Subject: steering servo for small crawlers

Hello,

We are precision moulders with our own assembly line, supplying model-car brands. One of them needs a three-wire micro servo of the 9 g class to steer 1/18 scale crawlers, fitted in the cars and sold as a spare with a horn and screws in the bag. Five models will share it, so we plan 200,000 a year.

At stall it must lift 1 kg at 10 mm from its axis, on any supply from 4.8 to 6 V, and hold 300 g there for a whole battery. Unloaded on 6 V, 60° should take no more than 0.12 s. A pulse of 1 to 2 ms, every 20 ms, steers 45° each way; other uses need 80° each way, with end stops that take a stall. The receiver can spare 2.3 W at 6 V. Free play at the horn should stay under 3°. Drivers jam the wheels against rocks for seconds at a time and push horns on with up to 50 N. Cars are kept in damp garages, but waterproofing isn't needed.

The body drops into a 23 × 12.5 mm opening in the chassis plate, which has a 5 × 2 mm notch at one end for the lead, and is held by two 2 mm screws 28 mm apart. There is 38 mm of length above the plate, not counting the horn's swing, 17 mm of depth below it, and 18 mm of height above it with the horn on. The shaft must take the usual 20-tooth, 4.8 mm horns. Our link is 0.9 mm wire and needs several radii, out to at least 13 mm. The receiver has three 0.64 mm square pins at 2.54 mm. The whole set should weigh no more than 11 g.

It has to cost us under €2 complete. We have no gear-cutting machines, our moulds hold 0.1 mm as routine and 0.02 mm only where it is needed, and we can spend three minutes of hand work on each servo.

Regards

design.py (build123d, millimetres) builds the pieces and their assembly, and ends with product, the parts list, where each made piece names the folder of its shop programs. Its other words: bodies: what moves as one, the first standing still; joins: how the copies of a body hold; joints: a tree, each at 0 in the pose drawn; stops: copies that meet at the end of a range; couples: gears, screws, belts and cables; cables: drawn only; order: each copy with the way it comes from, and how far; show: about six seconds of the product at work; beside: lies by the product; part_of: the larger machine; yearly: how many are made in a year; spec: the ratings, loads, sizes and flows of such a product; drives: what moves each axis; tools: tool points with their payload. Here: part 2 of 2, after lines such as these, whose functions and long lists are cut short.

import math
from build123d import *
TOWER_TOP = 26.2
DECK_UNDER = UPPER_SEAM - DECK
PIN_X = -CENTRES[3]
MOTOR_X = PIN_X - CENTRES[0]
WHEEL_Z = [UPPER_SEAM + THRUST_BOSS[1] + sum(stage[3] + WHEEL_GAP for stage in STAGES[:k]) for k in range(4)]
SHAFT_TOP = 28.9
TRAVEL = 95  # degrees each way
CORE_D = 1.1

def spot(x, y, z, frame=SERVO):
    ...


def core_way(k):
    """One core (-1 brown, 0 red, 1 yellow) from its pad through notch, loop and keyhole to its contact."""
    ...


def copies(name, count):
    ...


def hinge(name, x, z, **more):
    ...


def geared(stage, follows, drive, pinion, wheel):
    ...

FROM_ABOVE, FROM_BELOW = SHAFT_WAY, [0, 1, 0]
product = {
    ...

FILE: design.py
    "joins": [
        ["Gear pin-1", "Middle case-1", "press"],
        ["Motor can-1", "Middle case-1", "press"],
        ["Potentiometer body-1", "Middle case-1", "press"],
        ["Motor pinion-1", "Motor shaft-1", "press"],
        ["Output gear-1", "Sensor shaft-1", "press"],
        *[[pin, "Control board-1", "solder"] for pin in copies("Motor tag", 2) + copies("Potentiometer leg", 3)],
    ],
    "joints": [
        hinge("output", 0, TOWER_TOP, range=[-TRAVEL, TRAVEL]),
        hinge("third gear", PIN_X, WHEEL_Z[2]),
        hinge("second gear", 0, WHEEL_Z[1]),
        hinge("first gear", PIN_X, WHEEL_Z[0]),
        hinge("rotor", MOTOR_X, DECK_UNDER),
    ],
    "stops": [{"joint": "output", "at": end, "between": ["Output gear-1", "Top cover-1"]} for end in (-TRAVEL, TRAVEL)],
    "couples": [
        geared(3, "third gear", "output", "Third gear-1", "Output gear-1"),
        geared(2, "second gear", "third gear", "Second gear-1", "Third gear-1"),
        geared(1, "first gear", "second gear", "First gear-1", "Second gear-1"),
        geared(0, "rotor", "first gear", "Motor pinion-1", "First gear-1"),
    ],
    # 0.95 mN m x 194 x 70% (teeth and bearings greased), less 4.5% in the bridge, is 0.123 N m at stall on 6 V and 0.098 on 4.8 V,
    # and a third of that steadily; 18000 rpm is 550 degrees a second.
    "drives": [{"joint": "output", "by": ["Motor can-1", "Motor shaft-1"], "rated": 0.04, "peak": 0.12, "speed": 550, "brake": False}],
    "tools": [{"on": "Output gear-1", "at": spot(10, 0, SHAFT_TOP), "payload_kg": 1}],
    # Supply: 4.8 to 6 V, under 0.4 A at stall, from the receiver by the red (plus) and brown (ground) cores, 28 AWG and good for 1.4 A, to J1.
    # Logic: 3.3 V, 5 mA, from the regulator U2 (24 V in at most), for the controller U1 and the potentiometer.
    # Motor: the H-bridge Q1 to Q4 (8 V, 0.8 A; a reversal at full speed would draw 0.7, so the firmware brakes first) feeds it through its two tags, which are soldered into the board.
    # Potentiometer: its three legs are soldered into the board; the wiper goes to the converter of U1.
    # Command: a pulse of 1 to 2 ms every 20 ms, by the yellow core and R1 to U1.
    # There is no holding brake and no stop button: the bridge slows the motor by shorting it, and pulling the plug stops the drive.
    "cables": [{"d": CORE_D, "finish": finish, "through": core_way(k)} for k, finish in ((-1, "#5a3a26 plastic"), (0, "#c22e16 plastic"), (1, "#e3a008 plastic"))],
    "order": [
        {"group": "motor", "steps": [
            {"put": ["Motor can-1", "Motor cap-1", "Motor shaft-1", *copies("Motor tag", 2)]},
            {"put": ["Motor pinion-1"], "from": FROM_ABOVE, "travel": 4},
        ]},
        {"put": ["Middle case-1"]},
        {"put": ["Gear pin-1"], "from": FROM_ABOVE, "travel": 5},
        # The fixture holds the shaft by its upper flat; the centred potentiometer is pushed onto it, with the lower flat in view
        {"put": ["Sensor shaft-1"], "from": FROM_ABOVE, "travel": 16},
        {"put": ["Potentiometer body-1", "Potentiometer rotor-1", *copies("Potentiometer leg", 3)], "from": FROM_BELOW, "travel": 12},
        {"put": ["@motor"], "from": FROM_BELOW, "travel": 15},
        {"put": ["Control board-1"], "from": FROM_BELOW, "travel": 4},
        {"put": ["First gear-1"], "from": FROM_ABOVE, "travel": 12},
        {"put": ["Second gear-1"], "from": FROM_ABOVE, "travel": 12},
        {"put": ["Third gear-1"], "from": FROM_ABOVE, "travel": 10},
        {"put": ["Output gear-1"], "from": FROM_ABOVE, "travel": 8},
        {"put": ["Top cover-1"], "from": FROM_ABOVE, "travel": 16},
        {"put": ["Bottom cover-1"], "from": FROM_BELOW, "travel": 8},
        {"put": copies("Case screw", 4), "from": FROM_BELOW, "travel": 20},
        {"put": ["Plug housing-1", *copies("Plug contact", 3)], "from": [0, 0, 1], "travel": 12},
        {"put": ["Horn-1", *copies("Mounting screw", 2), "Horn screw-1"], "from": [0, 0, 1], "travel": 14},
    ],
    "show": [
        {"move": {"output": 45}, "seconds": 0.8},
        {"move": {"output": -45}, "seconds": 1.1},
        {"move": {"output": 90}, "seconds": 1.4},
        {"move": {"output": -90}, "seconds": 1.7},
        {"move": {"output": 0}, "seconds": 1},
    ],
    "part_of": "radio-controlled 1/18 scale crawler",
    "beside": ["Horn-1", *copies("Mounting screw", 2), "Horn screw-1"],
    "spec": {
        "grams": 9.8,
        "volts": 6,
        "watts": 2.3,
        "loads": [{"joint": "output", "newton_metres": 0.098}],
    },
}
